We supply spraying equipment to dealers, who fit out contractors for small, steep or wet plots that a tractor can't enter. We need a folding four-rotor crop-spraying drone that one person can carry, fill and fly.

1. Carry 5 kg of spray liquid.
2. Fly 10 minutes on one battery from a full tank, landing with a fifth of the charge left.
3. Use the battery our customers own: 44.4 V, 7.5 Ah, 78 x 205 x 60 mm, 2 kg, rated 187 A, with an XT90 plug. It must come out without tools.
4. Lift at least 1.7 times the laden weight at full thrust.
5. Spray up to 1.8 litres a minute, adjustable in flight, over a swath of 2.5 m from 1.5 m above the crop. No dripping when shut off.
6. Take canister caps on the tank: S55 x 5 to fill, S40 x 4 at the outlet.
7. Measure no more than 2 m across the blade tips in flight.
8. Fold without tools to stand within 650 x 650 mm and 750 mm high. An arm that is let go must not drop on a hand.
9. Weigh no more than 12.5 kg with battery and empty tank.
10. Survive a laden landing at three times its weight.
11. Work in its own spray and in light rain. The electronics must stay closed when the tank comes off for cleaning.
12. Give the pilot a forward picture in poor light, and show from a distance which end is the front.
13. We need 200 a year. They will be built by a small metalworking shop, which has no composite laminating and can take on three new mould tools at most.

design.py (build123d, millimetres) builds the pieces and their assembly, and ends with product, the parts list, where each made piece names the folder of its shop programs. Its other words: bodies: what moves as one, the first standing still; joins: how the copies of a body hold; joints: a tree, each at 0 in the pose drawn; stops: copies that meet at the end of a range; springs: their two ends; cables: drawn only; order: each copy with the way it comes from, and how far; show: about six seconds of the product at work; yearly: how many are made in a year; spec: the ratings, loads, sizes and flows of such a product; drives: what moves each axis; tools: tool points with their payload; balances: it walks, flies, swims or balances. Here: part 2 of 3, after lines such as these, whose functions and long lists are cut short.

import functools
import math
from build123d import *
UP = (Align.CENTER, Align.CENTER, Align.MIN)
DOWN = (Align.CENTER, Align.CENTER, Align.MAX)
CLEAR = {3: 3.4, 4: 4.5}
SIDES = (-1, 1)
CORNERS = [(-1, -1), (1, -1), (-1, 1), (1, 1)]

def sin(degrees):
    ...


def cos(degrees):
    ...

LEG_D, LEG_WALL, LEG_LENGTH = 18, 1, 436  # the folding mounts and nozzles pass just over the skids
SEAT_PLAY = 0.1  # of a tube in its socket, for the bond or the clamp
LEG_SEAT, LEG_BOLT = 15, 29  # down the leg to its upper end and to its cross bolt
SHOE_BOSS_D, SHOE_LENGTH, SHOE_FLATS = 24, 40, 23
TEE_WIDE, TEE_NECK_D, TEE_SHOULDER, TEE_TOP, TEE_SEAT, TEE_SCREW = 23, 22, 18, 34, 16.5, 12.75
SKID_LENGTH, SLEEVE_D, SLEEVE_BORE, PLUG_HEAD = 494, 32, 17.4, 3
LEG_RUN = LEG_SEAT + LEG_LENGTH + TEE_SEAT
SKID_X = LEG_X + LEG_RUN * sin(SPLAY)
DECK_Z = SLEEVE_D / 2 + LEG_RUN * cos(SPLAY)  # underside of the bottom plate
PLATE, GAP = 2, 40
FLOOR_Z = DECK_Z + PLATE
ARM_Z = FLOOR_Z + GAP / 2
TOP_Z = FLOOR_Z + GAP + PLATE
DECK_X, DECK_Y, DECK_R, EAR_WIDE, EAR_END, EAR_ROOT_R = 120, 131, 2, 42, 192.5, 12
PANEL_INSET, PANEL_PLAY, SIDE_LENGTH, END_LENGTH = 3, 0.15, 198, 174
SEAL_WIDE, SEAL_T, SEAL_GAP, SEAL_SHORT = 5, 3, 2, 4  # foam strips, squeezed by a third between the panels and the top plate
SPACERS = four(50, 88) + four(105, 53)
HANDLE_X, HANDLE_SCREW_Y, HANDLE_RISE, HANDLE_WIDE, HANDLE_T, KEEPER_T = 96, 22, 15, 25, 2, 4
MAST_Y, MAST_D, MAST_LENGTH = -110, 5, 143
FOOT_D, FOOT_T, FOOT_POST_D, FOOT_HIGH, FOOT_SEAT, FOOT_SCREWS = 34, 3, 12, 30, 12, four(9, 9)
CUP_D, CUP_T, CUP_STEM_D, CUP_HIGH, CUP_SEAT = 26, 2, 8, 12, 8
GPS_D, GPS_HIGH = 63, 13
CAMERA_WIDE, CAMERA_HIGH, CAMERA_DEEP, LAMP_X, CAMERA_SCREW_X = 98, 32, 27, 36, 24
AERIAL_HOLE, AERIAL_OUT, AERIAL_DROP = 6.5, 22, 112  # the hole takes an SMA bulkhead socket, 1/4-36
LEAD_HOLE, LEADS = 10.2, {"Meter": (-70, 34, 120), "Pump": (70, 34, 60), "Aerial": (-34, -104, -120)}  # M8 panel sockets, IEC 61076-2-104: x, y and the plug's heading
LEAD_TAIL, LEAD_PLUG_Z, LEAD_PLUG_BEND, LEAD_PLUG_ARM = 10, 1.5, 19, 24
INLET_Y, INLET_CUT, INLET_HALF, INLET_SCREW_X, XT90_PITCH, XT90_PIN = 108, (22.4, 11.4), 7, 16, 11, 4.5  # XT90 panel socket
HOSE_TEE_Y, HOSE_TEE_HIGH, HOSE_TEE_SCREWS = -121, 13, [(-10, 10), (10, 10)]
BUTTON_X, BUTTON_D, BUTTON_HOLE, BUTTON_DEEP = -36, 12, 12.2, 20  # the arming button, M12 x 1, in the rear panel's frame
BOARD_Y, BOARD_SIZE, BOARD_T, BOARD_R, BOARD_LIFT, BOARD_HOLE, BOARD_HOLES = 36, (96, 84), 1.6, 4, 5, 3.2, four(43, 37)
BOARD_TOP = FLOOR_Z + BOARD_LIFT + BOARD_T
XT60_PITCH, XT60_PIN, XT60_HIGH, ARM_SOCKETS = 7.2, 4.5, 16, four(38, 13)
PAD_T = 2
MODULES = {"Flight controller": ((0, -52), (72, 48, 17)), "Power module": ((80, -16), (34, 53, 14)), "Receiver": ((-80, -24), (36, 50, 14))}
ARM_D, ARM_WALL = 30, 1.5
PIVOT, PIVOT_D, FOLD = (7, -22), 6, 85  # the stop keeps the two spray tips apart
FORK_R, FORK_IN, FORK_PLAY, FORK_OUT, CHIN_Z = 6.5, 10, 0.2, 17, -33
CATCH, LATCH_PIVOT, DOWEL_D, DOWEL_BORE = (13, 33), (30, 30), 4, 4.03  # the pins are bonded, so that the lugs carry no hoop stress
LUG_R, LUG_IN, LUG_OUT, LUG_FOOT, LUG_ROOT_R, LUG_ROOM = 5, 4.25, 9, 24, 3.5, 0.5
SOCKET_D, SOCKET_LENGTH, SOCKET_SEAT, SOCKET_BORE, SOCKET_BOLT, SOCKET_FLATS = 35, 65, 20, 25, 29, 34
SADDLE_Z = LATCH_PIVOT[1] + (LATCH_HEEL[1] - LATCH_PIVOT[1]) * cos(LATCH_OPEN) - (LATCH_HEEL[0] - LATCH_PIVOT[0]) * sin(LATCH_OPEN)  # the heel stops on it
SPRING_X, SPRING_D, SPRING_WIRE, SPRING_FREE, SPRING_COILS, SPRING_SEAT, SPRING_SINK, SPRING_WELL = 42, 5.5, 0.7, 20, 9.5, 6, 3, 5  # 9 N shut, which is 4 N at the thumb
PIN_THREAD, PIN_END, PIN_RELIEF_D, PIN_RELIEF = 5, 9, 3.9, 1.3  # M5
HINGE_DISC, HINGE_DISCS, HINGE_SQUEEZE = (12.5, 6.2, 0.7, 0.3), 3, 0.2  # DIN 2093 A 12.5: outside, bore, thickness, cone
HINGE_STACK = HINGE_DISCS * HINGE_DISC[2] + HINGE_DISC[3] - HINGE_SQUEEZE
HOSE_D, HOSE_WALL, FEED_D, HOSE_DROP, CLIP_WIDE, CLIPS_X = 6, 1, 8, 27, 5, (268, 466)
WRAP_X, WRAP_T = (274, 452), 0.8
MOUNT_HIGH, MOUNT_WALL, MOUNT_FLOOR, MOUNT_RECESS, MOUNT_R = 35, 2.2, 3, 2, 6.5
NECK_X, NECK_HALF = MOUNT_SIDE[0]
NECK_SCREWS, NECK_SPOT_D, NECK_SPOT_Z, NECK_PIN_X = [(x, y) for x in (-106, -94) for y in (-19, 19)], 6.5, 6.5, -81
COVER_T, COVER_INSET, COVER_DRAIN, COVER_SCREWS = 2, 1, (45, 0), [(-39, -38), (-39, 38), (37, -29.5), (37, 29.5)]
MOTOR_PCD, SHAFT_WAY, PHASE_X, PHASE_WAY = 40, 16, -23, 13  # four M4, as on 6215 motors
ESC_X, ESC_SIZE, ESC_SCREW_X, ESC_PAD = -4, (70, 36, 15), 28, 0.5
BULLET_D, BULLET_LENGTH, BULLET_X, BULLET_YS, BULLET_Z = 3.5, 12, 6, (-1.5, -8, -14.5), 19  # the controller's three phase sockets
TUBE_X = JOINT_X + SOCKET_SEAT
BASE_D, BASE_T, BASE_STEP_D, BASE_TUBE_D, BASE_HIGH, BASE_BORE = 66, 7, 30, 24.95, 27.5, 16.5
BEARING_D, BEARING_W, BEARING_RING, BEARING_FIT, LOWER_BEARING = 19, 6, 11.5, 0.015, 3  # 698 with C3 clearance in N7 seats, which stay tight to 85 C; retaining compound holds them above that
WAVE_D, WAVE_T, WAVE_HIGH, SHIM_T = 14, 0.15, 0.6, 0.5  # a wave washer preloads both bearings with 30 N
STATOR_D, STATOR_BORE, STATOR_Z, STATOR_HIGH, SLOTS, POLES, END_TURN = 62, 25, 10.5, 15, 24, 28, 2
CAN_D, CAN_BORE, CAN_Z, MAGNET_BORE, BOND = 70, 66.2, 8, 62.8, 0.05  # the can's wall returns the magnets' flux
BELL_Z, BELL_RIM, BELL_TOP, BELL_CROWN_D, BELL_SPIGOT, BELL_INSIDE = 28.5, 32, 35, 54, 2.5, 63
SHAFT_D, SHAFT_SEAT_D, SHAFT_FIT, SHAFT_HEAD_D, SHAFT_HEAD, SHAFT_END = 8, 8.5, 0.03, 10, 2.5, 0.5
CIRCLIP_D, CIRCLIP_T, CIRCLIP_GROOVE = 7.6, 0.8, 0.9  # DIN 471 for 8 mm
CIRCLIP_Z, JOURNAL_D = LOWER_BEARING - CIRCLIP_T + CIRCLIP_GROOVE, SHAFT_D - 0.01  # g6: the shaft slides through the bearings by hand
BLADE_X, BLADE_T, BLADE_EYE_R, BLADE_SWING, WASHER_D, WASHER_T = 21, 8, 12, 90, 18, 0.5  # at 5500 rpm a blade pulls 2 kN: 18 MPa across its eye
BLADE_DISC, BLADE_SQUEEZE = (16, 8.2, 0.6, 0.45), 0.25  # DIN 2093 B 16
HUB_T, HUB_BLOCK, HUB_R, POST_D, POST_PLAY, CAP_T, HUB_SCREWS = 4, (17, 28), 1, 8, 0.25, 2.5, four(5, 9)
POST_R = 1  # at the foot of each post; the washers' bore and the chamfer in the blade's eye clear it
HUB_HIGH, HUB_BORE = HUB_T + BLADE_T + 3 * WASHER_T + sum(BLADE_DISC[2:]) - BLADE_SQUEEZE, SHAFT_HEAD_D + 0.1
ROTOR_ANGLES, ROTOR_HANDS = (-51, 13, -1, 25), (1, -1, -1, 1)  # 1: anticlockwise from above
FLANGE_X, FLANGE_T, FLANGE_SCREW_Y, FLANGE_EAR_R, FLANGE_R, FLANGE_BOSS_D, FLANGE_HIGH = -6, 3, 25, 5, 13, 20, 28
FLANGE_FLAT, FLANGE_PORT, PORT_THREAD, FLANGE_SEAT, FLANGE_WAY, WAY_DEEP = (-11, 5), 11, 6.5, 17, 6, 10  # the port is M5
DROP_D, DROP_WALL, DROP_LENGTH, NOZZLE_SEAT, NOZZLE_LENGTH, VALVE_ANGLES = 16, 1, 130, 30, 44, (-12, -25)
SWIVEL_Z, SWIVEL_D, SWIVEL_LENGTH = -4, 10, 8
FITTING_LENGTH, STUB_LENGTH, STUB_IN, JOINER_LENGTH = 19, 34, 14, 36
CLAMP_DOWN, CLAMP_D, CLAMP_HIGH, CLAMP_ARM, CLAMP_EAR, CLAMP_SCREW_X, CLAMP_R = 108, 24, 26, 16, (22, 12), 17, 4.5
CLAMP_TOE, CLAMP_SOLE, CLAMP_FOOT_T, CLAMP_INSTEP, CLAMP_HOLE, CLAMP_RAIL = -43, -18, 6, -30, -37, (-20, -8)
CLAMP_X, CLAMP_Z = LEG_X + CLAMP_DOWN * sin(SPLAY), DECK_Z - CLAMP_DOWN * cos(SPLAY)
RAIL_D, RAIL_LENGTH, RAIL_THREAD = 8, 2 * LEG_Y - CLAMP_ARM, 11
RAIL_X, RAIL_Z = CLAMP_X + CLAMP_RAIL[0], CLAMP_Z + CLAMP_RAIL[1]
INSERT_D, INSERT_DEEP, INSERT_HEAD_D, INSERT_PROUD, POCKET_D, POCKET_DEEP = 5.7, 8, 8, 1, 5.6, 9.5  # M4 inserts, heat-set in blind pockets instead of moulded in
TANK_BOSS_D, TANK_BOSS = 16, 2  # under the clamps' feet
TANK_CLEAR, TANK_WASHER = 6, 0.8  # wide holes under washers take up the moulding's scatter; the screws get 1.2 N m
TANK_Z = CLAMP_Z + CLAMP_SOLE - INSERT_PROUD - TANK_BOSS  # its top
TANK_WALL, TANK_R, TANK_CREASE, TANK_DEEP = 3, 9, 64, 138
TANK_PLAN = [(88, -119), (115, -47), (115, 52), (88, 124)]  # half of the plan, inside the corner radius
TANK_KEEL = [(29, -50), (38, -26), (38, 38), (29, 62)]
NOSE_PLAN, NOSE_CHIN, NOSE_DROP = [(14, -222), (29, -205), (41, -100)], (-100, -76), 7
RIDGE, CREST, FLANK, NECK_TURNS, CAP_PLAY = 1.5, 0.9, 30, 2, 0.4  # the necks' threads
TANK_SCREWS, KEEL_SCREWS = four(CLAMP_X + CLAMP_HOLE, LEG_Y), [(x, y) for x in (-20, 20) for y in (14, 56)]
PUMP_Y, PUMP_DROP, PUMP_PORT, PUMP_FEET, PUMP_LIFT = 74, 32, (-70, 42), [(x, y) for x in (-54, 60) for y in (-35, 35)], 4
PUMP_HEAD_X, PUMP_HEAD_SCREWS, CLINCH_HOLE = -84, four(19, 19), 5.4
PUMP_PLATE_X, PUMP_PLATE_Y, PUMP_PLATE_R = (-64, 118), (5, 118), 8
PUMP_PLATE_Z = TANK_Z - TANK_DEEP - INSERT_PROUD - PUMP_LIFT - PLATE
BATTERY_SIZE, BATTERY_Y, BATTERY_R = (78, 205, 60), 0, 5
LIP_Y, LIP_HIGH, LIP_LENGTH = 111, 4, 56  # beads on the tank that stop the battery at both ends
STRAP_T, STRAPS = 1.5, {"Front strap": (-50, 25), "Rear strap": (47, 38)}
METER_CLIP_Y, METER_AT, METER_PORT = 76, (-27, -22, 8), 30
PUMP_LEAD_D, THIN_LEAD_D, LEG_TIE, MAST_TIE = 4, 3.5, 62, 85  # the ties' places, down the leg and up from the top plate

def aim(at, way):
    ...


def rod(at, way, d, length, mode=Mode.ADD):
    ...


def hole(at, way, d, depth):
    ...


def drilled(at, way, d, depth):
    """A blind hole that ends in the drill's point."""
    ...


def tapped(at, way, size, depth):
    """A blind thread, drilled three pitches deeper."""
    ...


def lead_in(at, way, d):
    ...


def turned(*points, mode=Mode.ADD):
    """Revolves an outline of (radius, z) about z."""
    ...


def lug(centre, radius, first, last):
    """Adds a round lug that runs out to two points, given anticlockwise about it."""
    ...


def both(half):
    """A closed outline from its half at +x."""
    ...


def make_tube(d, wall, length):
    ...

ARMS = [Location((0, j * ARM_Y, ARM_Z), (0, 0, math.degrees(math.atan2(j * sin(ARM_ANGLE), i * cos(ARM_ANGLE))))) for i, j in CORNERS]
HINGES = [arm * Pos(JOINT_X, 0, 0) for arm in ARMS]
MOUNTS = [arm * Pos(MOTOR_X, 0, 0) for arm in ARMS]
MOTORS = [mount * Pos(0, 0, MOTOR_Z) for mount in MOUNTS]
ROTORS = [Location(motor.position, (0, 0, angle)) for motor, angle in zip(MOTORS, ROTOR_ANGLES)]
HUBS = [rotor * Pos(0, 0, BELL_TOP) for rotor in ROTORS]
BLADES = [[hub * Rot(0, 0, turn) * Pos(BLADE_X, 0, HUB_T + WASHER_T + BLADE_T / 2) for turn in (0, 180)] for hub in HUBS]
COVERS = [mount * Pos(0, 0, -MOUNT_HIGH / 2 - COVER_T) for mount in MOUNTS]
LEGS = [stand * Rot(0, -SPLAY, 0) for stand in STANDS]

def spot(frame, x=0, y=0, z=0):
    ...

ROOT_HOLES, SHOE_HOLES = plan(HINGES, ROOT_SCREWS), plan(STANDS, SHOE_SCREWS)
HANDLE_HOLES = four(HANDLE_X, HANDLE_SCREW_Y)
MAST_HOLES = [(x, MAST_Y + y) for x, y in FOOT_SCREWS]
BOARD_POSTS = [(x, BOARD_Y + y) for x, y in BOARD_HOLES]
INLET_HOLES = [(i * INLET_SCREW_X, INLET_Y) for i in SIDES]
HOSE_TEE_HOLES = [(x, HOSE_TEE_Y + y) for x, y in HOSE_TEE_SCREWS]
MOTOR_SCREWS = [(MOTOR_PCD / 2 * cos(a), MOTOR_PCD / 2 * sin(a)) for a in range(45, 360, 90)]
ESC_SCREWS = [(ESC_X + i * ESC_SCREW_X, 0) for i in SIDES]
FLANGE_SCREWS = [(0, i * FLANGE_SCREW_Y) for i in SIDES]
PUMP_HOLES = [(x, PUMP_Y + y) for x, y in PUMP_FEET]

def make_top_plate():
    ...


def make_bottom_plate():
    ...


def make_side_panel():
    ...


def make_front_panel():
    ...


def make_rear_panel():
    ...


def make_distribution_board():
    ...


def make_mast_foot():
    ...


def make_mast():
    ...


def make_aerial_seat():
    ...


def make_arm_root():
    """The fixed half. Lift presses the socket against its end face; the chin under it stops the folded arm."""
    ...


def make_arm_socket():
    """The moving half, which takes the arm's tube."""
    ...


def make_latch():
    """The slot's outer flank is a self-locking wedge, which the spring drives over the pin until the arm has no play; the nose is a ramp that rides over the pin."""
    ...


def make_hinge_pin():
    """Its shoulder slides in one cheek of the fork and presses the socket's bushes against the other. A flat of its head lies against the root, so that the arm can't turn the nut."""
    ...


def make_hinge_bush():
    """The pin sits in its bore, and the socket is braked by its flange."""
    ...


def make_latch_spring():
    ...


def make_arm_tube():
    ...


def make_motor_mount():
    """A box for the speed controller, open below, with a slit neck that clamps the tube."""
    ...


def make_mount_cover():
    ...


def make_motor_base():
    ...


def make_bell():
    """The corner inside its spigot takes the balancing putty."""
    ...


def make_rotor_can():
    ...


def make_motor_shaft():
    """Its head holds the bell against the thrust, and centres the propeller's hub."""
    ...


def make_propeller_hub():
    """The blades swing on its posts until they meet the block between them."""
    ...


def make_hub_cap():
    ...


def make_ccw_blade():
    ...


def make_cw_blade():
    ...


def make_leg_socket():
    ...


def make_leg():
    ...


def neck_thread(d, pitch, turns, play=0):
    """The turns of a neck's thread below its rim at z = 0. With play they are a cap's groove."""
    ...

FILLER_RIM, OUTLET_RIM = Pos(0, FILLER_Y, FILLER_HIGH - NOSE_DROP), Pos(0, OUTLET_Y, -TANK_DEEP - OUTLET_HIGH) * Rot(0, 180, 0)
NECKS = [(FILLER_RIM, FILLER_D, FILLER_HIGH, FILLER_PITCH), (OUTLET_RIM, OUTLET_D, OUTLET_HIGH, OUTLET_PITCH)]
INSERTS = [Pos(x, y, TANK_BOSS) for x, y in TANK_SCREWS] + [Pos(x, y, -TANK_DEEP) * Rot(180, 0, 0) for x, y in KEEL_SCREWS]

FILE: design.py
@functools.cache
def tank_body(wall=0):
    """The tank from its top down, drawn in by wall."""
    belly = [(x, y, z) for x, y in both(TANK_PLAN) for z in (-TANK_R, -TANK_CREASE)] + [(x, y, TANK_R - TANK_DEEP) for x, y in both(TANK_KEEL)]
    nose = [(x, y, -TANK_R - NOSE_DROP - z) for x, y in both(NOSE_PLAN) for z in (0, 5)] + [(i * NOSE_PLAN[-1][0], *NOSE_CHIN) for i in SIDES]
    with BuildPart() as body:
        for corners in (belly, nose):
            with BuildPart():
                ConvexPolyhedron(corners)
                offset(amount=TANK_R - wall)
        with BuildSketch(Plane.XY.offset(LIP_HIGH - TANK_R)) as lip:
            SlotCenterToCenter(LIP_LENGTH, 2 * (TANK_R - wall))
            split(bisect_by=Plane.XZ)
        for j in SIDES:
            add(Pos(0, BATTERY_Y + j * LIP_Y, 0) * revolve(lip.sketch, Axis((0, 0, LIP_HIGH - TANK_R), (1, 0, 0)), mode=Mode.PRIVATE))
        for rim, d, high, pitch in NECKS:
            with Locations(rim):
                Cylinder(d / 2 - RIDGE - wall, high + wall + 1, align=DOWN)
                for turn in neck_thread(d, pitch, 0 if wall else NECK_TURNS):
                    add(turn)
        if not wall:
            with Locations(*INSERTS[:len(TANK_SCREWS)]):
                Cone(TANK_BOSS_D / 2, TANK_BOSS_D / 2 - TANK_BOSS, TANK_BOSS, align=DOWN)
            with Locations(*INSERTS):
                Cylinder(POCKET_D / 2, POCKET_DEEP, align=DOWN, mode=Mode.SUBTRACT)
    return body.part


def make_tank():
    """The wall closes over each insert's pocket, so that only the two necks are open."""
    with BuildPart() as dome:
        Cylinder(POCKET_D / 2 + TANK_WALL, POCKET_DEEP + TANK_WALL, align=DOWN)
        fillet(dome.edges().sort_by(Axis.Z)[0], TANK_WALL)
    with BuildPart() as inside:
        add(tank_body(TANK_WALL))
        with Locations(*INSERTS):
            add(dome.part, mode=Mode.SUBTRACT)
    with BuildPart() as tank:
        add(tank_body())
        add(inside.part, mode=Mode.SUBTRACT)
    return tank.part


def make_pump_plate():
    with BuildPart() as plate:
        with BuildSketch(), Locations((sum(PUMP_PLATE_X) / 2, sum(PUMP_PLATE_Y) / 2)):
            RectangleRounded(PUMP_PLATE_X[1] - PUMP_PLATE_X[0], PUMP_PLATE_Y[1] - PUMP_PLATE_Y[0], PUMP_PLATE_R)
        extrude(amount=PLATE)
        with Locations(*KEEL_SCREWS):
            Hole(TANK_CLEAR / 2)
        with Locations(*PUMP_HOLES):
            Hole(CLINCH_HOLE / 2)
    return plate.part


# Drop tubes


def make_drop_flange():
    flat_x, flat_half = FLANGE_FLAT
    with BuildPart() as flange:
        with BuildSketch():
            with BuildLine():
                lean = math.degrees(math.asin((FLANGE_R - FLANGE_EAR_R) / FLANGE_SCREW_Y))
                for j in SIDES:
                    CenterArc((0, j * FLANGE_SCREW_Y), FLANGE_EAR_R, 90 - 90 * j + lean, 180 - 2 * lean)
                    CenterArc((0, 0), FLANGE_R, 90 - 90 * j - lean, 2 * lean)
                for i, j in CORNERS:
                    Line((i * FLANGE_R * cos(lean), j * FLANGE_R * sin(lean)), (i * FLANGE_EAR_R * cos(lean), j * (FLANGE_SCREW_Y + FLANGE_EAR_R * sin(lean))))
            make_face()
        extrude(amount=-FLANGE_T)
        with BuildSketch():
            lug((0, 0), FLANGE_BOSS_D / 2, (flat_x, flat_half), (flat_x, -flat_half))
        extrude(amount=-FLANGE_HIGH)
        hole((0, 0, -FLANGE_SEAT), (0, 0, -1), DROP_D + SEAT_PLAY, FLANGE_HIGH)
        lead_in((0, 0, -FLANGE_HIGH), (0, 0, 1), DROP_D + SEAT_PLAY)
        drilled((0, 0, -FLANGE_SEAT), (0, 0, 1), FLANGE_WAY, WAY_DEEP)
        tapped((flat_x, 0, -FLANGE_PORT), (1, 0, 0), 5, PORT_THREAD)
        with Locations(*FLANGE_SCREWS):
            Hole(CLEAR[3] / 2)
    return flange.part


def make_drop_tube():
    return make_tube(DROP_D, DROP_WALL, DROP_LENGTH)


def make_stub_hose():
    return make_tube(HOSE_D, HOSE_WALL, STUB_LENGTH)


# Standard parts


def make_screw(kind, size, length):
    """ISO4762 socket cap or ISO7380 button head."""
    tip, key = 0.12 * size, {"ISO4762": {3: 2.5, 4: 3}, "ISO7380": {3: 2, 4: 2.5}}[kind][size]
    wide, high = {"ISO4762": {3: (5.5, 3), 4: (7, 4)}, "ISO7380": {3: (5.7, 1.65), 4: (7.6, 2.2)}}[kind][size]
    crown = [(wide / 2, 0.9 * high), (0.45 * wide, high)] if kind == "ISO4762" else [(wide / 2, 0.15 * high), (0.455 * wide, 0.4 * high), (0.63 * key, high)]
    with BuildPart() as screw:
        turned((0, -length), (size / 2 - tip, -length), (size / 2, tip - length), (size / 2, 0), (wide / 2, 0), *crown, (0, high))
        with BuildSketch(Plane.XY.offset(high)):
            RegularPolygon(key / 2, 6, major_radius=False)
        extrude(amount=-0.55 * high, mode=Mode.SUBTRACT)
    return screw.part


def make_nut(size, flats, high, collar=0):
    with BuildPart() as nut:
        with BuildSketch():
            RegularPolygon(flats / 2, 6, major_radius=False)
        extrude(amount=high)
        if collar:
            turned((0, high), (0.47 * flats, high), (0.4 * flats, high + collar), (0, high + collar))
        Hole(size / 2)
    return nut.part


def make_ring(bore, d, high):
    return make_tube(d, (d - bore) / 2, high)


def make_tape(d, start, end):
    return make_tube(d + 2 * WRAP_T, WRAP_T, end - start)


def make_dowel():
    radius, length = DOWEL_D / 2, 2 * LUG_OUT
    with BuildPart() as dowel:
        turned((0, 0), (radius - 0.4, 0), (radius, 0.4), (radius, length - 0.4), (radius - 0.4, length), (0, length))
    return dowel.part


def make_disc_spring(d, bore, thick, cone):
    """Unloaded, on its outer edge."""
    with BuildPart() as disc:
        turned((d / 2, 0), (d / 2, thick), (bore / 2, thick + cone), (bore / 2, cone))
    return disc.part


def make_wave_washer():
    rise = (WAVE_HIGH - WAVE_T) / 2
    edges = [Edge.make_spline([(d / 2 * cos(a), d / 2 * sin(a), rise + rise * cos(3 * a)) for a in range(0, 360, 10)], periodic=True) for d in (SHAFT_D + 0.2, WAVE_D)]
    with BuildPart() as washer:
        extrude(Face.make_surface_from_curves(*edges), amount=WAVE_T, dir=(0, 0, 1))
    return washer.part


def make_clinch_nut():
    with BuildPart() as nut:
        turned((2, -0.9), (CLINCH_HOLE / 2, -0.9), (CLINCH_HOLE / 2, 0), (3.95, 0), (3.95, 2), (2, 2))
    return nut.part


def make_circlip():
    inner = CIRCLIP_D / 2
    with BuildPart() as ring:
        with BuildSketch():
            with Locations((0, 0.3)):
                Circle(inner + 1.2)
            with Locations((0, -2)):
                Rectangle(6.6, 4.6, align=(Align.CENTER, Align.MAX))
            Circle(inner, mode=Mode.SUBTRACT)
            Rectangle(1.8, 8, align=(Align.CENTER, Align.MAX), mode=Mode.SUBTRACT)
            with Locations((-2.1, -5.4), (2.1, -5.4)):
                Circle(0.6, mode=Mode.SUBTRACT)
        extrude(amount=CIRCLIP_T)
    return ring.part


def make_bearing_outer():
    with BuildPart() as ring:
        Cylinder(BEARING_D / 2, BEARING_W, align=UP)
        chamfer(ring.edges().filter_by(GeomType.CIRCLE), 0.3)
        Hole(BEARING_RING / 2 + 0.1)
        for z, way in ((0, 1), (BEARING_W, -1)):
            hole((0, 0, z), (0, 0, way), BASE_BORE - 0.5, 0.3)  # the shields lie back from the rings
    return ring.part


def make_lead_bush():
    neck, long = PHASE_WAY / 2, MOUNT_FLOOR + BASE_T
    with BuildPart() as bush:
        turned((5.2, -1.5), (8, -1.5), (8, 0), (neck, 0), (neck, long), (neck + 0.4, long), (neck - 0.5, long + 1.2), (5.2, long + 1.2))
        with PolarLocations(neck, 4):
            Box(4, 1.5, 2 * long, align=UP, mode=Mode.SUBTRACT)  # slits let its barbs give
    return bush.part


def make_skid_plug():
    inside = LEG_D / 2 - LEG_WALL
    sleeve = inside - 1.2
    with BuildPart() as plug:
        turned((0, PLUG_HEAD), (LEG_D / 2 - 1, PLUG_HEAD), (LEG_D / 2, PLUG_HEAD - 1), (LEG_D / 2, 0), (sleeve, 0), (sleeve, -11), (sleeve - 1.2, -11), (sleeve - 1.2, 0), (0, 0))
        with Locations(*((0, 0, -2.4 * n) for n in range(1, 5))):
            add(make_ring(2 * sleeve - 1, 2 * inside, 0.9))  # the ribs are sold oversize, and are drawn as they lie bent in the tube
    return plug.part


def make_cable_tie(post, lead):
    """Closed round a post on z and a lead beside it on x."""
    apart = (post + lead) / 2
    with BuildPart() as tie:
        with BuildSketch():
            for grow, mode in ((1, Mode.ADD), (0, Mode.SUBTRACT)):
                with BuildSketch(mode=mode):
                    large, small, lean = post / 2 + grow, lead / 2 + grow, math.degrees(math.acos((post - lead) / 2 / apart))
                    Circle(large)
                    with Locations((apart, 0)):
                        Circle(small)
                    side = [(apart + small * cos(lean), small * sin(lean)), (large * cos(lean), large * sin(lean))]
                    Polygon(*side, *((x, -y) for x, y in reversed(side)), align=None)
        extrude(amount=1.25, both=True)
        with Locations((-post / 2 - 0.2, 0, 0)):
            Box(3.6, 5, 4.7, align=(Align.MAX, Align.CENTER, Align.CENTER))
    return tie.part


# Bought units, drawn by their outsides


def make_stator():
    with BuildPart() as stator:
        with BuildSketch():
            Circle(18)
            with PolarLocations(23.5, SLOTS):
                Rectangle(13, 2.4)
            with BuildSketch():
                Circle(STATOR_D / 2)
                Circle(STATOR_D / 2 - 1.5, mode=Mode.SUBTRACT)
                with PolarLocations(STATOR_D / 2, SLOTS, 180 / SLOTS):
                    Rectangle(6, 1.6, mode=Mode.SUBTRACT)
            Circle(STATOR_BORE / 2, mode=Mode.SUBTRACT)
        extrude(amount=STATOR_HIGH)
        with PolarLocations(24, SLOTS), Locations((0, 0, STATOR_HIGH / 2)):
            Box(9.6, 4.6, STATOR_HIGH + 2 * END_TURN)  # the coils
    return stator.part


def make_magnet_ring():
    with BuildPart() as ring:
        with BuildSketch():
            Circle((CAN_BORE - BOND) / 2)
            Circle(MAGNET_BORE / 2, mode=Mode.SUBTRACT)
            with PolarLocations(MAGNET_BORE / 2, POLES):
                Rectangle(CAN_BORE - MAGNET_BORE - 1, 1, mode=Mode.SUBTRACT)
        extrude(amount=BELL_Z - BELL_SPIGOT - STATOR_Z)
    return ring.part


def make_speed_controller():
    length, wide, high = ESC_SIZE
    with BuildPart() as case:
        with BuildSketch():
            RectangleRounded(length, wide, 3)
        extrude(amount=high)
        with Locations((0, 0, high)), GridLocations(0, 4.5, 1, 7):
            Box(length - 24, 2.5, 2, align=DOWN, mode=Mode.SUBTRACT)
        for i in SIDES:
            hole((i * ESC_SCREW_X, 0, 0), (0, 0, 1), 3, 7)
        with Locations((BULLET_X, BULLET_YS[1], BULLET_Z + 4)):
            Box(14, 20, 10, align=(Align.MAX, Align.CENTER, Align.MAX))
        for y in BULLET_YS:
            hole((BULLET_X, y, BULLET_Z), (-1, 0, 0), BULLET_D, 8)
    return case.part


def make_phase_plug():
    with BuildPart() as plug:
        rod((0, 0, 0), (1, 0, 0), 5.5, BULLET_LENGTH)
        rod((0, 0, 0), (-1, 0, 0), BULLET_D, 7)
    return plug.part


def make_lead_socket():
    """Its flange seals on z = 0, inside the deck; the plug comes from +z."""
    with BuildPart() as socket:
        turned((0, -LEAD_TAIL), (3, -LEAD_TAIL), (3, -7), (4.5, -7), (4.5, -2), (6.5, -2), (6.5, 0), (5, 0), (5, 8), (4, 8), (4, 0), (2.7, 0), (2.7, 7.5), (0, 7.5))
    return socket.part


def make_lead_plug():
    """Its ring screws in along -z; its lead leaves along x."""
    with BuildPart() as plug:
        turned((2.8, 0), (4, 0), (4, 6.5), (5, 6.5), (5, 11), (6.25, 11), (6.25, LEAD_PLUG_BEND + 4), (4, LEAD_PLUG_BEND + 6.25), (0, LEAD_PLUG_BEND + 6.25), (0, 6.5), (2.8, 6.5))
        rod((0, 0, LEAD_PLUG_BEND), (1, 0, 0), 9, LEAD_PLUG_ARM)
    return plug.part


def make_seal(panel):
    with BuildPart() as strip:
        Box(panel - SEAL_SHORT, SEAL_WIDE, SEAL_T, align=DOWN)
    return strip.part


def make_pad(length, wide, thick):
    with BuildPart() as pad:
        with BuildSketch():
            RectangleRounded(length, wide, 3)
        extrude(amount=thick)
    return pad.part


def make_thermal_pad():
    with BuildPart() as pad:
        add(make_pad(*ESC_SIZE[:2], ESC_PAD))
        with Locations((-ESC_SCREW_X, 0), (ESC_SCREW_X, 0)):
            Hole(CLEAR[3] / 2)
    return pad.part


def make_module(name):
    """A cased board, with a row of sockets in each end; the flight controller has them in its sides too."""
    length, wide, high = MODULES[name][1]
    with BuildPart() as case:
        add(make_pad(length, wide, high))
        chamfer(case.edges().group_by(Axis.Z)[-1], 1)
        with Locations(*((0, j * wide / 2, high / 2) for j in SIDES)):
            Box(length - 12, 4, 6, mode=Mode.SUBTRACT)
        if name == "Flight controller":
            with Locations(*((i * length / 2, 0, high / 2) for i in SIDES)):
                Box(4, wide - 12, 6, mode=Mode.SUBTRACT)
    return case.part


def make_arm_power_socket():
    with BuildPart() as socket:
        with BuildSketch() as body:
            Rectangle(8.2, 15.6)
            chamfer(body.vertices().group_by(Axis.Y)[0], 2.5)  # keys the plug
        extrude(amount=XT60_HIGH)
        for j in SIDES:
            rod((0, j * XT60_PITCH / 2, 0), (0, 0, -1), XT60_PIN - 0.2, BOARD_T + 1.5)
            hole((0, j * XT60_PITCH / 2, XT60_HIGH), (0, 0, -1), 3.5, 7)
    return socket.part


def make_arm_power_plug():
    with BuildPart() as plug:
        Box(8.2, 15.6, 9, align=UP)
        for j in SIDES:
            rod((0, j * XT60_PITCH / 2, 0), (0, 0, -1), 3.5, 6.5)
    return plug.part


def xt90_nose():
    with BuildSketch() as nose:
        Rectangle(18.6, 8)
        chamfer(nose.vertices().group_by(Axis.X)[0], 2)  # keys the plug
    return nose.sketch


def make_battery_socket():
    """Its flange lies on z = 0, inside the deck, so that it goes in with the board to which it is soldered."""
    long, wide = (size - 0.4 for size in INLET_CUT)
    with BuildPart() as socket:
        with BuildSketch():
            SlotOverall(2 * INLET_SCREW_X + 9, wide + 3)
        extrude(amount=5)
        with BuildSketch():
            RectangleRounded(long, wide, DECK_R)
        extrude(amount=INLET_HALF, both=True)
        with BuildSketch(Plane.XY.offset(-INLET_HALF)):
            add(xt90_nose())
        extrude(amount=10, mode=Mode.SUBTRACT)
        for i in SIDES:
            hole((i * INLET_SCREW_X, 0, 0), (0, 0, 1), 3, 5)
            rod((i * XT90_PITCH / 2, 0, 10 - INLET_HALF), (0, 0, -1), XT90_PIN, 9)
    return socket.part


def make_battery_plug():
    """Its live contacts lie inside its nose."""
    with BuildPart() as plug:
        with BuildSketch():
            RectangleRounded(21, 10.5, DECK_R)
        extrude(amount=-18)
        extrude(xt90_nose(), 9.5)
        for i in SIDES:
            hole((i * XT90_PITCH / 2, 0, 0), (0, 0, 1), XT90_PIN, 10)
    return plug.part


def make_battery():
    wide, long, high = BATTERY_SIZE
    with BuildPart() as pack:
        with BuildSketch(Plane.XZ), Locations((0, high / 2)):
            RectangleRounded(wide, high, BATTERY_R)
        extrude(amount=long / 2, both=True)
    return pack.part


def make_battery_end():
    wide, _, high = BATTERY_SIZE
    with BuildPart() as end:
        with BuildSketch(Plane.XZ):
            RectangleRounded(wide - 9, high - 8, 12)
        extrude(amount=2.5)
        chamfer(end.edges().group_by(Axis.Y)[0], 1.5)
    return end.part


def make_strap(wide):
    """Over the battery, and round a rail at each end."""
    rail, corner = (RAIL_X, RAIL_Z - TANK_Z), (BATTERY_SIZE[0] / 2 - BATTERY_R, BATTERY_SIZE[2] - BATTERY_R)
    lean = math.degrees(math.atan2(corner[1] - rail[1], rail[0] - corner[0]) + math.asin((BATTERY_R - RAIL_D / 2) / math.dist(rail, corner)))
    off = lambda centre, r, i=1: (i * (centre[0] + r * sin(lean)), centre[1] + r * cos(lean))
    with BuildPart() as strap:
        with BuildSketch(Plane.XZ):
            with Locations((0, BATTERY_SIZE[2])):
                Rectangle(2 * corner[0], STRAP_T, align=(Align.CENTER, Align.MIN))
            for i in SIDES:
                with BuildLine():
                    inner, outer = ((i * corner[0], corner[1] + r) for r in (BATTERY_R, BATTERY_R + STRAP_T))
                    RadiusArc(inner, off(corner, BATTERY_R, i), i * BATTERY_R)
                    Polyline(off(corner, BATTERY_R, i), off(rail, RAIL_D / 2, i), off(rail, RAIL_D / 2 + STRAP_T, i), off(corner, BATTERY_R + STRAP_T, i))
                    RadiusArc(outer, off(corner, BATTERY_R + STRAP_T, i), i * (BATTERY_R + STRAP_T))
                    Line(inner, outer)
                face = make_face(mode=Mode.PRIVATE).face()
                add(face if face.normal_at().Z > 0 else -face)
                with Locations((i * rail[0], rail[1])):
                    Circle(RAIL_D / 2 + STRAP_T + 0.3)
                    Circle(RAIL_D / 2, mode=Mode.SUBTRACT)
        extrude(amount=wide / 2, both=True)
    return strap.part


def make_handle():
    """Webbing that rises between two screwed keepers."""
    start = HANDLE_X - 4
    with BuildPart() as handle:
        with BuildSketch(Plane.XZ):
            with BuildLine():
                for lift in (1, 1 + HANDLE_T):
                    Spline((-start, lift), (-0.45 * start, 0.75 * HANDLE_RISE + lift), (0, HANDLE_RISE + lift), (0.45 * start, 0.75 * HANDLE_RISE + lift), (start, lift))
                for i in SIDES:
                    Line((i * start, 1), (i * start, 1 + HANDLE_T))
            make_face()
        extrude(amount=HANDLE_WIDE / 2, both=True)
        with BuildSketch(), Locations((-HANDLE_X, 0), (HANDLE_X, 0)):
            SlotCenterToCenter(2 * HANDLE_SCREW_Y, 11, rotation=90)
        extrude(amount=KEEPER_T)
        with Locations((-HANDLE_X, 0, 0), (HANDLE_X, 0, 0)):
            Box(11, HANDLE_WIDE + 5, KEEPER_T + 3, align=UP)
        with Locations(*HANDLE_HOLES):
            Hole(CLEAR[3] / 2)
    return handle.part


def make_satellite_aerial():
    radius = GPS_D / 2
    with BuildPart() as puck:
        with BuildSketch(Plane.XZ):
            with BuildLine():
                Polyline((0, GPS_HIGH), (0, 0), (radius - 4, 0))
                ThreePointArc((radius - 4, 0), (radius, GPS_HIGH / 2 - 1), (radius - 4, GPS_HIGH - 2))
                Polyline((radius - 4, GPS_HIGH - 2), (radius - 9, GPS_HIGH - 1.5), (radius - 10, GPS_HIGH - 2.5), (radius - 11, GPS_HIGH - 1))
                RadiusArc((0, GPS_HIGH), (radius - 11, GPS_HIGH - 1), 220)
            make_face()
        revolve(axis=Axis.Z)
    return puck.part


def make_camera():
    """It looks along z, between its two lamps."""
    with BuildPart() as camera:
        with BuildSketch() as face:
            Rectangle(CAMERA_WIDE, CAMERA_HIGH)
            chamfer(face.vertices(), 9)
            fillet(face.vertices(), 6)
        extrude(amount=CAMERA_DEEP - 3)
        chamfer(camera.edges().group_by(Axis.Z)[-1], 2.5)
        for x, d in ((-LAMP_X, 21), (0, 18), (LAMP_X, 21)):
            rod((x, 0, CAMERA_DEEP - 6), (0, 0, 1), d, 6)
            hole((x, 0, CAMERA_DEEP), (0, 0, -1), d - 5, 2.5)
        for i in SIDES:
            hole((i * CAMERA_SCREW_X, 0, 0), (0, 0, 1), 3, 8)
    return camera.part


def make_lens(d):
    with BuildPart() as lens:
        Cylinder(d / 2, 2, align=UP)
        chamfer(lens.edges().group_by(Axis.Z)[-1], 0.8)
    return lens.part


def make_arming_button():
    """Its head seals on z = 0, outside the rear panel; its lead leaves along -z."""
    with BuildPart() as button:
        turned((0, -BUTTON_DEEP), (5, -BUTTON_DEEP), (5, -12), (BUTTON_D / 2, -12), (BUTTON_D / 2, 0), (7.5, 0), (7.5, 2), (4.5, 2), (4.5, 1.5), (0, 1.5))
    return button.part


def make_radio_aerial():
    """Its stud goes through the panel along -z, and its whip hangs along -y."""
    with BuildPart() as aerial:
        rod((0, 0, 0), (0, 0, -1), 6.35, 8)
        rod((0, 0, 0), (0, 0, 1), 9.5, AERIAL_OUT - 8)
        rod((0, 0, 0), (0, 0, 1), 7.5, AERIAL_OUT)
        with Locations((0, 0, AERIAL_OUT)):
            Sphere(5)
        with Locations(aim((0, 0, AERIAL_OUT), (0, -1, 0))):
            Cone(4.6, 3.4, AERIAL_DROP, align=UP)
    return aerial.part


def make_screw_cap(d, pitch, high, port, flutes):
    """A moulded cap for a neck of that diameter, whose rim seals on z = 0."""
    radius, bore = d / 2 + 4, d / 2 - RIDGE + CAP_PLAY
    with BuildPart() as cap:
        turned((bore, -high), (radius, -high), (radius, 4), (radius - 2, 6), (port / 2, 6), (port / 2, 0), (bore, 0))
        for turn in neck_thread(d, pitch, math.ceil(high / pitch), CAP_PLAY):
            add(turn, mode=Mode.SUBTRACT)
        with PolarLocations(radius + 7.2, flutes):
            Cylinder(8, 2 * high - 5, mode=Mode.SUBTRACT)
    return cap.part


def make_strainer():
    with BuildPart() as basket:
        turned((7, 0), (9, 0), (9, 12), (0, 12), (0, 11), (7, 11))
        with PolarLocations(8, 8), Locations((0, 0, 5.5)):
            Box(4, 3, 8, mode=Mode.SUBTRACT)
    return basket.part


def make_elbow():
    """G1/8 below z = 0; an 8 mm hose goes in from +x."""
    with BuildPart() as elbow:
        with BuildSketch():
            RegularPolygon(6.5, 6, major_radius=False)
        extrude(amount=5)
        rod((0, 0, 0), (0, 0, -1), 9.73, 6)
        rod((0, 0, 5), (0, 0, 1), 15.4, 17.8)
        rod((0, 0, 15), (1, 0, 0), 15, 21)
        rod((0, 0, 15), (1, 0, 0), 12, 23.5)
        hole((0, 0, -6), (0, 0, 1), 5.6, 24.5)
        hole((0, 0, 15), (1, 0, 0), 5, 24)
        hole((5, 0, 15), (1, 0, 0), FEED_D + 0.2, 19)
    return elbow.part


def make_hose_fitting():
    """M5 below z = 0; a 6 mm hose goes in from +z."""
    with BuildPart() as fitting:
        with BuildSketch():
            RegularPolygon(5, 6, major_radius=False)
        extrude(amount=4)
        turned((0, -4), (2.1, -4), (2.5, -3.6), (2.5, 0), (4.9, 0), (4.9, FITTING_LENGTH - 2.5), (4, FITTING_LENGTH - 2.5), (4, FITTING_LENGTH), (0, FITTING_LENGTH))
        Hole(1.25)
        hole((0, 0, FITTING_LENGTH), (0, 0, -1), HOSE_D, STUB_IN)
    return fitting.part


def make_joiner():
    half = JOINER_LENGTH / 2 - 2.5
    with BuildPart() as joiner:
        turned(*((r, z) for r, z in ((2, -half + 11.5), (HOSE_D / 2, -half + 11.5), (HOSE_D / 2, -half), (6, -half), (6, -5), (4.5, -3), (4.5, 3), (6, 5), (6, half), (HOSE_D / 2, half), (HOSE_D / 2, half - 11.5), (2, half - 11.5))))
    return joiner.part


def make_hose_tee():
    with BuildPart() as tee:
        rod((-20, 0, 0), (1, 0, 0), 12, 40)
        rod((0, 0, 0), (0, 1, 0), 12, 23)
        with BuildSketch(), Locations(*HOSE_TEE_SCREWS):
            RectangleRounded(10, 11, 2)
        extrude(amount=HOSE_TEE_HIGH / 2, both=True)
        hole((-20, 0, 0), (1, 0, 0), HOSE_D, 40)
        hole((0, 0, 0), (0, 1, 0), HOSE_D - 1, 23)
        hole((0, 9, 0), (0, 1, 0), HOSE_D, 14)
        with Locations(*HOSE_TEE_SCREWS):
            Hole(CLEAR[3] / 2)
    return tee.part


def make_hose_clip():
    with BuildPart() as clip:
        with BuildSketch(Plane.YZ):
            Circle(ARM_D / 2 + 1.2)
            Rectangle(6, HOSE_DROP, align=(Align.CENTER, Align.MAX))
            with Locations((0, -HOSE_DROP)):
                Circle(HOSE_D / 2 + 1.7)
                Circle(HOSE_D / 2 + 0.2, mode=Mode.SUBTRACT)
            Circle(ARM_D / 2, mode=Mode.SUBTRACT)
        extrude(amount=CLIP_WIDE / 2, both=True)
    return clip.part


def make_nozzle_socket():
    """The drop tube ends on z = 0."""
    seat, spigot, end = (DROP_D + SEAT_PLAY) / 2, SWIVEL_D / 2, SWIVEL_Z - SWIVEL_LENGTH
    with BuildPart() as socket:
        turned((3, 0), (seat, 0), (seat, NOZZLE_SEAT), (9.3, NOZZLE_SEAT), (9.3, 8), (10, 7), (10, SWIVEL_Z), (spigot, SWIVEL_Z), (spigot, end), (3, end))
        for z in (NOZZLE_SEAT - 15, NOZZLE_SEAT - 4):  # clamping ears, with their screws
            rod((-11.3, -3.5, z), (0, 1, 0), 6, 7)
            rod((-11.3, -5.5, z), (0, 1, 0), 4, 11)
    return socket.part


def make_nozzle_body():
    """It swivels on its socket to set the fan; the anti-drip valve stands out along x."""
    spigot, end = SWIVEL_D / 2, SWIVEL_Z - SWIVEL_LENGTH
    with BuildPart() as body:
        turned((3, end), (spigot, end), (spigot, SWIVEL_Z), (10, SWIVEL_Z), (10, -26), (9, -28), (9, -NOZZLE_LENGTH), (3, -NOZZLE_LENGTH))
        for start, d, length in ((6, 18, 7), (12, 29, 15), (27, 22, 4), (31, 14, 11)):
            rod((start, 0, -15), (1, 0, 0), d, length)
        with Locations(aim((20, 0, -15), (1, 0, 0))), PolarLocations(15.5, 10):
            Cylinder(2, 17, mode=Mode.SUBTRACT)
    return body.part


def make_nozzle_cap():
    with BuildPart() as cap:
        turned((9, 8), (14, 8), (14, -4), (10.5, -13), (5, -13), (5, -16), (0.7, -16), (0.7, -14), (3, -10), (3, 0), (9, 0))
        with Locations((-15, 0, 3), (15, 0, 3)):
            Box(5, 4, 10)
        with Locations((0, 0, -16)):
            Box(12, 1.2, 2, mode=Mode.SUBTRACT)  # the slit that spreads the fan
    return cap.part


def make_flow_meter():
    """Its eye goes on the rail, along y; the liquid rises through it."""
    x, y, z = METER_AT
    with BuildPart() as meter:
        rod((x + 8, y, z), (-1, 0, 0), 36, 18)
        rod((x - 10, y, z), (-1, 0, 0), 26, 3)
        rod((x, y, z - METER_PORT), (0, 0, 1), 11, 2 * METER_PORT)
        with BuildSketch(Plane.XZ):
            lug((0, 0), RAIL_D / 2 + 2.5, (x + 2, z + 5), (x + 2, z - 7))
            Circle(RAIL_D / 2, mode=Mode.SUBTRACT)
        extrude(amount=6.5, both=True)
        hole((x, y, z - METER_PORT), (0, 0, 1), HOSE_D + 0.2, 2 * METER_PORT)
    return meter.part

def make_pump():
    """Head, crank housing and motor along x, on four feet."""
    port_x, port_y = PUMP_PORT
    with BuildPart() as pump:
        with BuildSketch(Plane.YZ.offset(PUMP_HEAD_X)) as head:
            Rectangle(55, 55)
            chamfer(head.vertices(), 16)
            with Locations(*PUMP_HEAD_SCREWS):
                Circle(5.5)
        extrude(amount=28)
        for y, z in PUMP_HEAD_SCREWS:
            hole((PUMP_HEAD_X, y, z), (1, 0, 0), 4, 12)
        rod((-91, 0, 0), (1, 0, 0), 34, 7)
        rod((-56, 0, 0), (1, 0, 0), 54, 40)
        rod((-16, 0, 0), (1, 0, 0), 52, 108)
        rod((92, 0, 0), (1, 0, 0), 20, 5)
        rod((port_x, -port_y, 0), (0, 1, 0), 15, 2 * port_y)
        for x in {x for x, _ in PUMP_FEET}:
            with Locations((x, 0, PUMP_DROP)):
                Box(14, 2 * PUMP_FEET[1][1] + 12, 4, align=DOWN)
                Box(14, 30, 12, align=DOWN)
        for x, y in PUMP_FEET:
            hole((x, y, PUMP_DROP), (0, 0, -1), CLEAR[4], 4)
        for j, d in ((-1, FEED_D), (1, HOSE_D)):
            hole((port_x, j * port_y, 0), (0, -j, 0), d + 0.2, 18)
        for start, d, length in ((-48, 30, 20), (-28, 6.1, 125), (0, 37, 70)):
            hole((start, 0, 0), (1, 0, 0), d, length)
    return pump.part


def make_port_nut():
    """It screws on the pump's port, along z, and grips the hose."""
    with BuildPart() as nut:
        with BuildSketch():
            RegularPolygon(9.5, 6, major_radius=False)
        extrude(amount=-6)
        rod((0, 0, 0), (0, 0, -1), 18, 12)
        Hole(7.5)
    return nut.part


def make_pump_rotor():
    with BuildPart() as rotor:
        rod((-44, 0, 0), (1, 0, 0), 6, 141)
        rod((0.2, 0, 0), (1, 0, 0), 36, 69.6)
        rod((-44, 0, 1), (1, 0, 0), 22, 10)  # the eccentric and its bearing
    return rotor.part


# Places of the copies. Arms, legs and their pieces come in the order of CORNERS.
ARM_NAMES = ("front right", "front left", "rear right", "rear left")
FLIP, ALONG_X, ALONG_Y = Rot(180, 0, 0), Rot(0, 90, 0), Rot(-90, 0, 0)
TEES = [leg * Pos(0, 0, -LEG_RUN) for leg in LEGS]
CLAMPS = [leg * Pos(0, 0, -CLAMP_DOWN) for leg in LEGS]
SKID_ENDS = [aim((i * SKID_X, j * SKID_LENGTH / 2, SLEEVE_D / 2), (0, j, 0)) for i, j in CORNERS]
FLANGES = [cover * Pos(FLANGE_X, 0, 0) for cover in COVERS[:2]]
PORTS = [flange * aim((FLANGE_FLAT[0], 0, -FLANGE_PORT), (-1, 0, 0)) for flange in FLANGES]
JOINER_Z = FITTING_LENGTH - 2 * STUB_IN + STUB_LENGTH + JOINER_LENGTH / 2 + 2.5
JOINERS = [port * Pos(0, 0, JOINER_Z) for port in PORTS] + [aim((-106, 66, 100), (-0.3, -1, 0.15))]
NOZZLES = [Location(spot(flange, z=-FLANGE_SEAT - DROP_LENGTH), (0, 0, angle)) for flange, angle in zip(FLANGES, VALVE_ANGLES)]
BOARD = Pos(0, BOARD_Y, BOARD_TOP)
CAMERA = Pos(0, PANEL_INSET - DECK_Y - PLATE / 2, ARM_Z) * Rot(90, 0, 0)
BUTTON = Rot(0, 0, 180) * CAMERA * Pos(BUTTON_X, 0, 0)
AERIALS = [Location(Plane((i * (DECK_X - PANEL_INSET + PLATE / 2), 0, ARM_Z), (0, i, 0), (i, 0, 0))) for i in SIDES]
GPS = Pos(0, MAST_Y, TOP_Z + FOOT_SEAT + MAST_LENGTH - CUP_SEAT + CUP_HIGH)
FILLER, OUTLET = Pos(0, 0, TANK_Z) * FILLER_RIM, Pos(0, 0, TANK_Z) * OUTLET_RIM
ELBOW = OUTLET * Pos(0, 0, 6) * Rot(0, 0, -20)
PUMP = Pos(0, PUMP_Y, PUMP_PLATE_Z - PUMP_DROP)
METER = Pos(-RAIL_X, METER_CLIP_Y, RAIL_Z)
HOSE_TEE = Pos(0, HOSE_TEE_Y, DECK_Z - HOSE_TEE_HIGH / 2)
BATTERY = Pos(0, BATTERY_Y, TANK_Z)
TANK_SEATS = [Pos(x, y, CLAMP_Z + CLAMP_SOLE + CLAMP_FOOT_T) for x, y in TANK_SCREWS] + [Pos(x, y, PUMP_PLATE_Z) * FLIP for x, y in KEEL_SCREWS]
INLET = Pos(0, INLET_Y, FLOOR_Z)
LEAD_SOCKETS = {name: Location((x, y, FLOOR_Z), (0, 0, heading)) * FLIP for name, (x, y, heading) in LEADS.items()}
LEAD_PLUGS = {name: socket * Pos(0, 0, LEAD_PLUG_Z) for name, socket in LEAD_SOCKETS.items()}
CONTROLLERS = [cover * Pos(ESC_X, 0, COVER_T + ESC_PAD) for cover in COVERS]
PINS = [hinge * Pos(PIVOT[0], FORK_IN, PIVOT[1]) * ALONG_Y for hinge in HINGES]
CHEEKS = [pin * Pos(0, 0, -FORK_IN - FORK_OUT) * FLIP for pin in PINS]
PIVOTS = [pivot for pair in BLADES for pivot in pair]
PUMP_TIE, METER_TIE = LEGS[3] * Location((0, 0, -LEG_TIE), (0, 0, -90)), LEGS[2] * Location((0, 0, -LEG_TIE), (0, 0, 90))
AERIAL_TIE = Location((0, MAST_Y, TOP_Z + MAST_TIE), (0, 0, -90))


def on(frames, points, z, turn=Location()):
    return [frame * Pos(x, y, z) * turn for frame in frames for x, y in points]


def at(points, z, turn=Location()):
    return on([Location()], points, z, turn)


def across(frames, x, y, z):
    """Along the frame's y, pointing away from its middle."""
    return [frame * aim((x, y, z), (0, math.copysign(1, y), 0)) for frame in frames]


if __name__ == "__main__":
    button = {length: make_screw("ISO7380", 3, length) for length in (6, 8, 10, 12, 20, 30)}
    cap_m3 = {length: make_screw("ISO4762", 3, length) for length in (12, 22, 40)}
    cap_m4 = {length: make_screw("ISO4762", 4, length) for length in (10, 12, 25)}
    button_m4, lock_m3, lead_socket, lead_plug = make_screw("ISO7380", 4, 10), make_nut(3, 5.5, 2.4, 1.6), make_lead_socket(), make_lead_plug()
    side_panel, mount, dowel, bush, joiner = make_side_panel(), make_motor_mount(), make_dowel(), make_hinge_bush(), make_joiner()
    blade = {1: make_ccw_blade(), -1: make_cw_blade()}

    def copies(piece, places):
        return [place * piece for place in places]

    assembly = Compound(children=[
        Pos(0, 0, DECK_Z) * make_bottom_plate(),  # Bottom plate-1
        Pos(0, 0, TOP_Z - PLATE) * make_top_plate(),  # Top plate-1
        *copies(side_panel, [aerial * Pos(0, 0, -PLATE) for aerial in AERIALS]),  # Side panel
        CAMERA * Pos(0, 0, -PLATE) * make_front_panel(),  # Front panel-1
        Rot(0, 0, 180) * CAMERA * Pos(0, 0, -PLATE) * make_rear_panel(),  # Rear panel-1
        BUTTON * make_arming_button(),  # Arming button-1
        BUTTON * Pos(0, 0, -PLATE) * FLIP * make_nut(BUTTON_D, 14, 2),  # Button nut-1
        *copies(make_seal(SIDE_LENGTH), at([(i * (DECK_X - PANEL_INSET), 0) for i in SIDES], TOP_Z - PLATE, Rot(0, 0, 90))),  # Side seal
        *copies(make_seal(END_LENGTH), at([(0, j * (DECK_Y - PANEL_INSET)) for j in SIDES], TOP_Z - PLATE)),  # End seal
        *copies(make_ring(3, 6, GAP), at(SPACERS, FLOOR_Z)),  # Deck spacer
        *copies(button[8], at(ROOT_HOLES + SPACERS, TOP_Z)),  # Top screw, thread lock
        *copies(button[8], at(ROOT_HOLES + SPACERS, DECK_Z, FLIP)),  # Bottom screw, thread lock
        Pos(0, 0, TOP_Z) * make_handle(),  # Handle-1
        *copies(button[12], at(HANDLE_HOLES, TOP_Z + KEEPER_T)),  # Handle screw
        Pos(0, MAST_Y, TOP_Z) * make_mast_foot(),  # Mast foot-1
        *copies(button[10], at(MAST_HOLES, TOP_Z + FOOT_T)),  # Mast screw
        *copies(lock_m3, at(HANDLE_HOLES + MAST_HOLES, TOP_Z - PLATE, FLIP)),  # Top nut
        Pos(0, MAST_Y, TOP_Z + FOOT_SEAT) * make_mast(),  # Mast-1
        GPS * Pos(0, 0, -CUP_HIGH) * make_aerial_seat(),  # Aerial seat-1
        GPS * make_satellite_aerial(),  # Satellite aerial-1
        CAMERA * make_camera(),  # Camera-1
        CAMERA * Pos(0, 0, CAMERA_DEEP - 2.5) * make_lens(13),  # Camera lens-1
        *copies(make_lens(16), on([CAMERA], [(-LAMP_X, 0), (LAMP_X, 0)], CAMERA_DEEP - 2.5)),  # Lamp lens
        *copies(button[8], on([CAMERA], [(i * CAMERA_SCREW_X, 0) for i in SIDES], -PLATE, FLIP)),  # Camera screw, thread lock
        *copies(make_radio_aerial(), AERIALS),  # Radio aerial
        *copies(make_nut(6.35, 8, 2), on(AERIALS, [(0, 0)], -PLATE, FLIP)),  # Aerial nut
        LEAD_SOCKETS["Pump"] * lead_socket,  # Pump socket-1
        *copies(lead_socket, [LEAD_SOCKETS["Meter"], LEAD_SOCKETS["Aerial"]]),  # Sensor socket
        *copies(make_nut(10, 12, 2.5), on(LEAD_SOCKETS.values(), [(0, 0)], PLATE)),  # Socket nut
        LEAD_PLUGS["Pump"] * lead_plug,  # Pump plug-1
        *copies(lead_plug, [LEAD_PLUGS["Meter"], LEAD_PLUGS["Aerial"]]),  # Sensor plug
        Pos(0, BOARD_Y, BOARD_TOP - BOARD_T) * make_distribution_board(),  # Distribution board-1
        *copies(make_ring(3.2, 6, BOARD_LIFT), at(BOARD_POSTS, FLOOR_Z)),  # Board spacer
        *copies(button[12], at(BOARD_POSTS, BOARD_TOP)),  # Board screw, thread lock
        *copies(make_nut(3, 5.5, 2.4), at(BOARD_POSTS, DECK_Z, FLIP)),  # Board nut
        *copies(make_arm_power_socket(), on([BOARD], ARM_SOCKETS, 0)),  # Arm power socket
        *copies(make_arm_power_plug(), on([BOARD], ARM_SOCKETS, XT60_HIGH)),  # Arm power plug
        Pos(*MODULES["Flight controller"][0], FLOOR_Z) * make_pad(*MODULES["Flight controller"][1][:2], PAD_T),  # Damping pad-1
        Pos(*MODULES["Flight controller"][0], FLOOR_Z + PAD_T) * make_module("Flight controller"),  # Flight controller-1
        *copies(make_pad(30, 44, PAD_T), at([MODULES[name][0] for name in ("Power module", "Receiver")], FLOOR_Z)),  # Module pad
        Pos(*MODULES["Power module"][0], FLOOR_Z + PAD_T) * make_module("Power module"),  # Power module-1
        Pos(*MODULES["Receiver"][0], FLOOR_Z + PAD_T) * make_module("Receiver"),  # Receiver-1
        INLET * make_battery_socket(),  # Battery socket-1
        *copies(button[6], at(INLET_HOLES, DECK_Z, FLIP)),  # Inlet screw, thread lock
        INLET * Pos(0, 0, -INLET_HALF) * make_battery_plug(),  # Battery plug-1
        HOSE_TEE * make_hose_tee(),  # Hose tee-1
        *copies(button[20], at(HOSE_TEE_HOLES, DECK_Z - HOSE_TEE_HIGH, FLIP)),  # Hose tee screw
        *copies(lock_m3, at(HOSE_TEE_HOLES, FLOOR_Z)),  # Hose tee nut
        *copies(make_arm_root(), HINGES),  # Arm root
        *copies(dowel, [hinge * Pos(CATCH[0], -LUG_OUT, CATCH[1]) * ALONG_Y for hinge in HINGES]),  # Catch pin
        *copies(make_hinge_pin(), PINS),  # Hinge pin
        *copies(make_disc_spring(*HINGE_DISC), [cheek * Pos(0, 0, n * HINGE_DISC[2]) for cheek in CHEEKS for n in range(HINGE_DISCS)]),  # Hinge disc spring
        *copies(make_ring(5.3, 10, 1), on(CHEEKS, [(0, 0)], HINGE_STACK)),  # Hinge washer
        *copies(make_nut(PIN_THREAD, 8, 4.7, 1.5), on(CHEEKS, [(0, 0)], HINGE_STACK + 1)),  # Hinge nut
        *copies(make_arm_socket(), HINGES),  # Arm socket
        *copies(bush, [across([hinge], PIVOT[0], j * LUG_OUT, PIVOT[1])[0] for hinge in HINGES for j in SIDES]),  # Hinge bush
        *copies(make_latch(), HINGES),  # Latch
        *copies(dowel, [hinge * Pos(LATCH_PIVOT[0], -LUG_OUT, LATCH_PIVOT[1]) * ALONG_Y for hinge in HINGES]),  # Latch pin
        *copies(make_latch_spring(), on(HINGES, [(SPRING_X, 0)], SADDLE_Z - SPRING_WELL)),  # Latch spring
        *copies(make_arm_tube(), [arm * Pos(TUBE_X, 0, 0) * ALONG_X for arm in ARMS]),  # Arm tube
        *copies(cap_m3[40], across(HINGES, SOCKET_BOLT, SOCKET_FLATS / 2, 0)),  # Arm bolt
        *copies(lock_m3, across(HINGES, SOCKET_BOLT, -SOCKET_FLATS / 2, 0)),  # Arm nut
        *copies(make_hose_clip(), on(ARMS, [(CLIPS_X[0], 0)], 0) + on(ARMS[:2], [(CLIPS_X[1], 0)], 0)),  # Hose clip
        ARMS[0] * Pos(WRAP_X[0], 0, 0) * ALONG_X * make_tape(ARM_D, *WRAP_X),  # Arm tape-1
        *copies(mount, MOUNTS[:2]),  # Front motor mount
        *copies(mount, MOUNTS[2:]),  # Rear motor mount
        *copies(cap_m3[12], on(MOUNTS, NECK_SCREWS, NECK_SPOT_Z)),  # Neck screw, thread lock
        *copies(button[10], [across([frame], NECK_PIN_X, j * NECK_HALF, 0)[0] for frame in MOUNTS for j in SIDES]),  # Twist screw, thread lock
        *copies(make_mount_cover(), COVERS),  # Mount cover
        *copies(button[8], on(COVERS, COVER_SCREWS, 0, FLIP)),  # Cover screw, thread lock
        *copies(make_thermal_pad(), on(COVERS, [(ESC_X, 0)], COVER_T)),  # Thermal pad
        *copies(make_speed_controller(), CONTROLLERS),  # Speed controller
        *copies(make_phase_plug(), on(CONTROLLERS, [(BULLET_X, y) for y in BULLET_YS], BULLET_Z)),  # Phase plug
        *copies(button[8], on(COVERS, ESC_SCREWS, 0, FLIP)),  # Controller screw, thread lock
        *copies(make_motor_base(), MOTORS),  # Motor base
        *copies(button_m4, on(MOTORS, MOTOR_SCREWS, -MOUNT_FLOOR, FLIP)),  # Motor screw, thread lock
        *copies(make_lead_bush(), on(MOTORS, [(PHASE_X, 0)], -MOUNT_FLOOR)),  # Lead bush
        *copies(make_stator(), on(MOTORS, [(0, 0)], STATOR_Z)),  # Stator
        *copies(make_bearing_outer(), [motor * Pos(0, 0, z) for motor in MOTORS for z in (LOWER_BEARING, BASE_HIGH - BEARING_W)]),  # Bearing outer ring
        *copies(make_ring(SHAFT_D, BEARING_RING, BEARING_W), [rotor * Pos(0, 0, z) for rotor in ROTORS for z in (LOWER_BEARING, BASE_HIGH - BEARING_W)]),  # Bearing inner ring
        *copies(make_bell(), ROTORS),  # Bell
        *copies(make_motor_shaft(), ROTORS),  # Motor shaft
        *copies(make_rotor_can(), on(ROTORS, [(0, 0)], CAN_Z)),  # Rotor can
        *copies(make_magnet_ring(), on(ROTORS, [(0, 0)], STATOR_Z)),  # Magnet ring
        *copies(make_ring(SHAFT_D + 0.1, WAVE_D, SHIM_T), on(ROTORS, [(0, 0)], BELL_Z - SHIM_T)),  # Shaft shim
        *copies(make_wave_washer(), on(ROTORS, [(0, 0)], BASE_HIGH)),  # Wave washer
        *copies(make_circlip(), on(ROTORS, [(0, 0)], CIRCLIP_Z - CIRCLIP_GROOVE)),  # Shaft circlip
        *copies(make_propeller_hub(), HUBS),  # Propeller hub
        *copies(make_hub_cap(), on(HUBS, [(0, 0)], HUB_HIGH)),  # Hub cap
        *copies(cap_m3[22], on(HUBS, HUB_SCREWS, HUB_HIGH + CAP_T)),  # Hub screw, thread lock
        *copies(button_m4, on(HUBS, [(BLADE_X, 0), (-BLADE_X, 0)], HUB_HIGH + CAP_T)),  # Blade screw, thread lock
        *copies(make_ring(POST_D + 2 * POST_R + 0.2, WASHER_D, WASHER_T), [pivot * Pos(0, 0, z) for pivot in PIVOTS for z in (-BLADE_T / 2 - WASHER_T, BLADE_T / 2)]),  # Blade washer
        *copies(make_ring(POST_D + 0.2, WASHER_D, WASHER_T), on(PIVOTS, [(0, 0)], BLADE_T / 2 + WASHER_T)),  # Blade shim
        *copies(make_disc_spring(*BLADE_DISC), on(PIVOTS, [(0, 0)], BLADE_T / 2 + 2 * WASHER_T)),  # Blade disc spring
        *copies(blade[1], [pivot for pair, hand in zip(BLADES, ROTOR_HANDS) for pivot in pair if hand > 0]),  # CCW blade
        *copies(blade[-1], [pivot for pair, hand in zip(BLADES, ROTOR_HANDS) for pivot in pair if hand < 0]),  # CW blade
        *copies(make_drop_flange(), FLANGES),  # Drop flange
        *copies(button[10], on(FLANGES, FLANGE_SCREWS, -FLANGE_T, FLIP)),  # Flange screw
        *copies(lock_m3, on(FLANGES, FLANGE_SCREWS, COVER_T)),  # Flange nut
        *copies(make_drop_tube(), NOZZLES),  # Drop tube
        *copies(make_nozzle_socket(), NOZZLES),  # Nozzle socket
        *copies(make_nozzle_body(), NOZZLES),  # Nozzle body
        *copies(make_nozzle_cap(), on(NOZZLES, [(0, 0)], -NOZZLE_LENGTH)),  # Nozzle cap
        *copies(make_hose_fitting(), PORTS),  # Hose fitting
        *copies(make_stub_hose(), on(PORTS, [(0, 0)], FITTING_LENGTH - STUB_IN)),  # Stub hose
        *copies(joiner, JOINERS),  # Hose joiner
        *copies(make_ring(HOSE_D + 0.2, 10.5, 2.5), [place * turn * Pos(0, 0, JOINER_LENGTH / 2 - 2.5) for place in JOINERS for turn in (FLIP, Location())]),  # Joiner collar
        *copies(make_leg_socket(), LEGS),  # Leg socket
        *copies(button[8], at(SHOE_HOLES, FLOOR_Z)),  # Leg socket screw, thread lock
        *copies(make_leg(), on(TEES, [(0, 0)], TEE_SEAT)),  # Leg
        *copies(button[30], across(LEGS, 0, SHOE_FLATS / 2, -LEG_BOLT)),  # Leg bolt
        *copies(lock_m3, across(LEGS, 0, -SHOE_FLATS / 2, -LEG_BOLT)),  # Leg nut
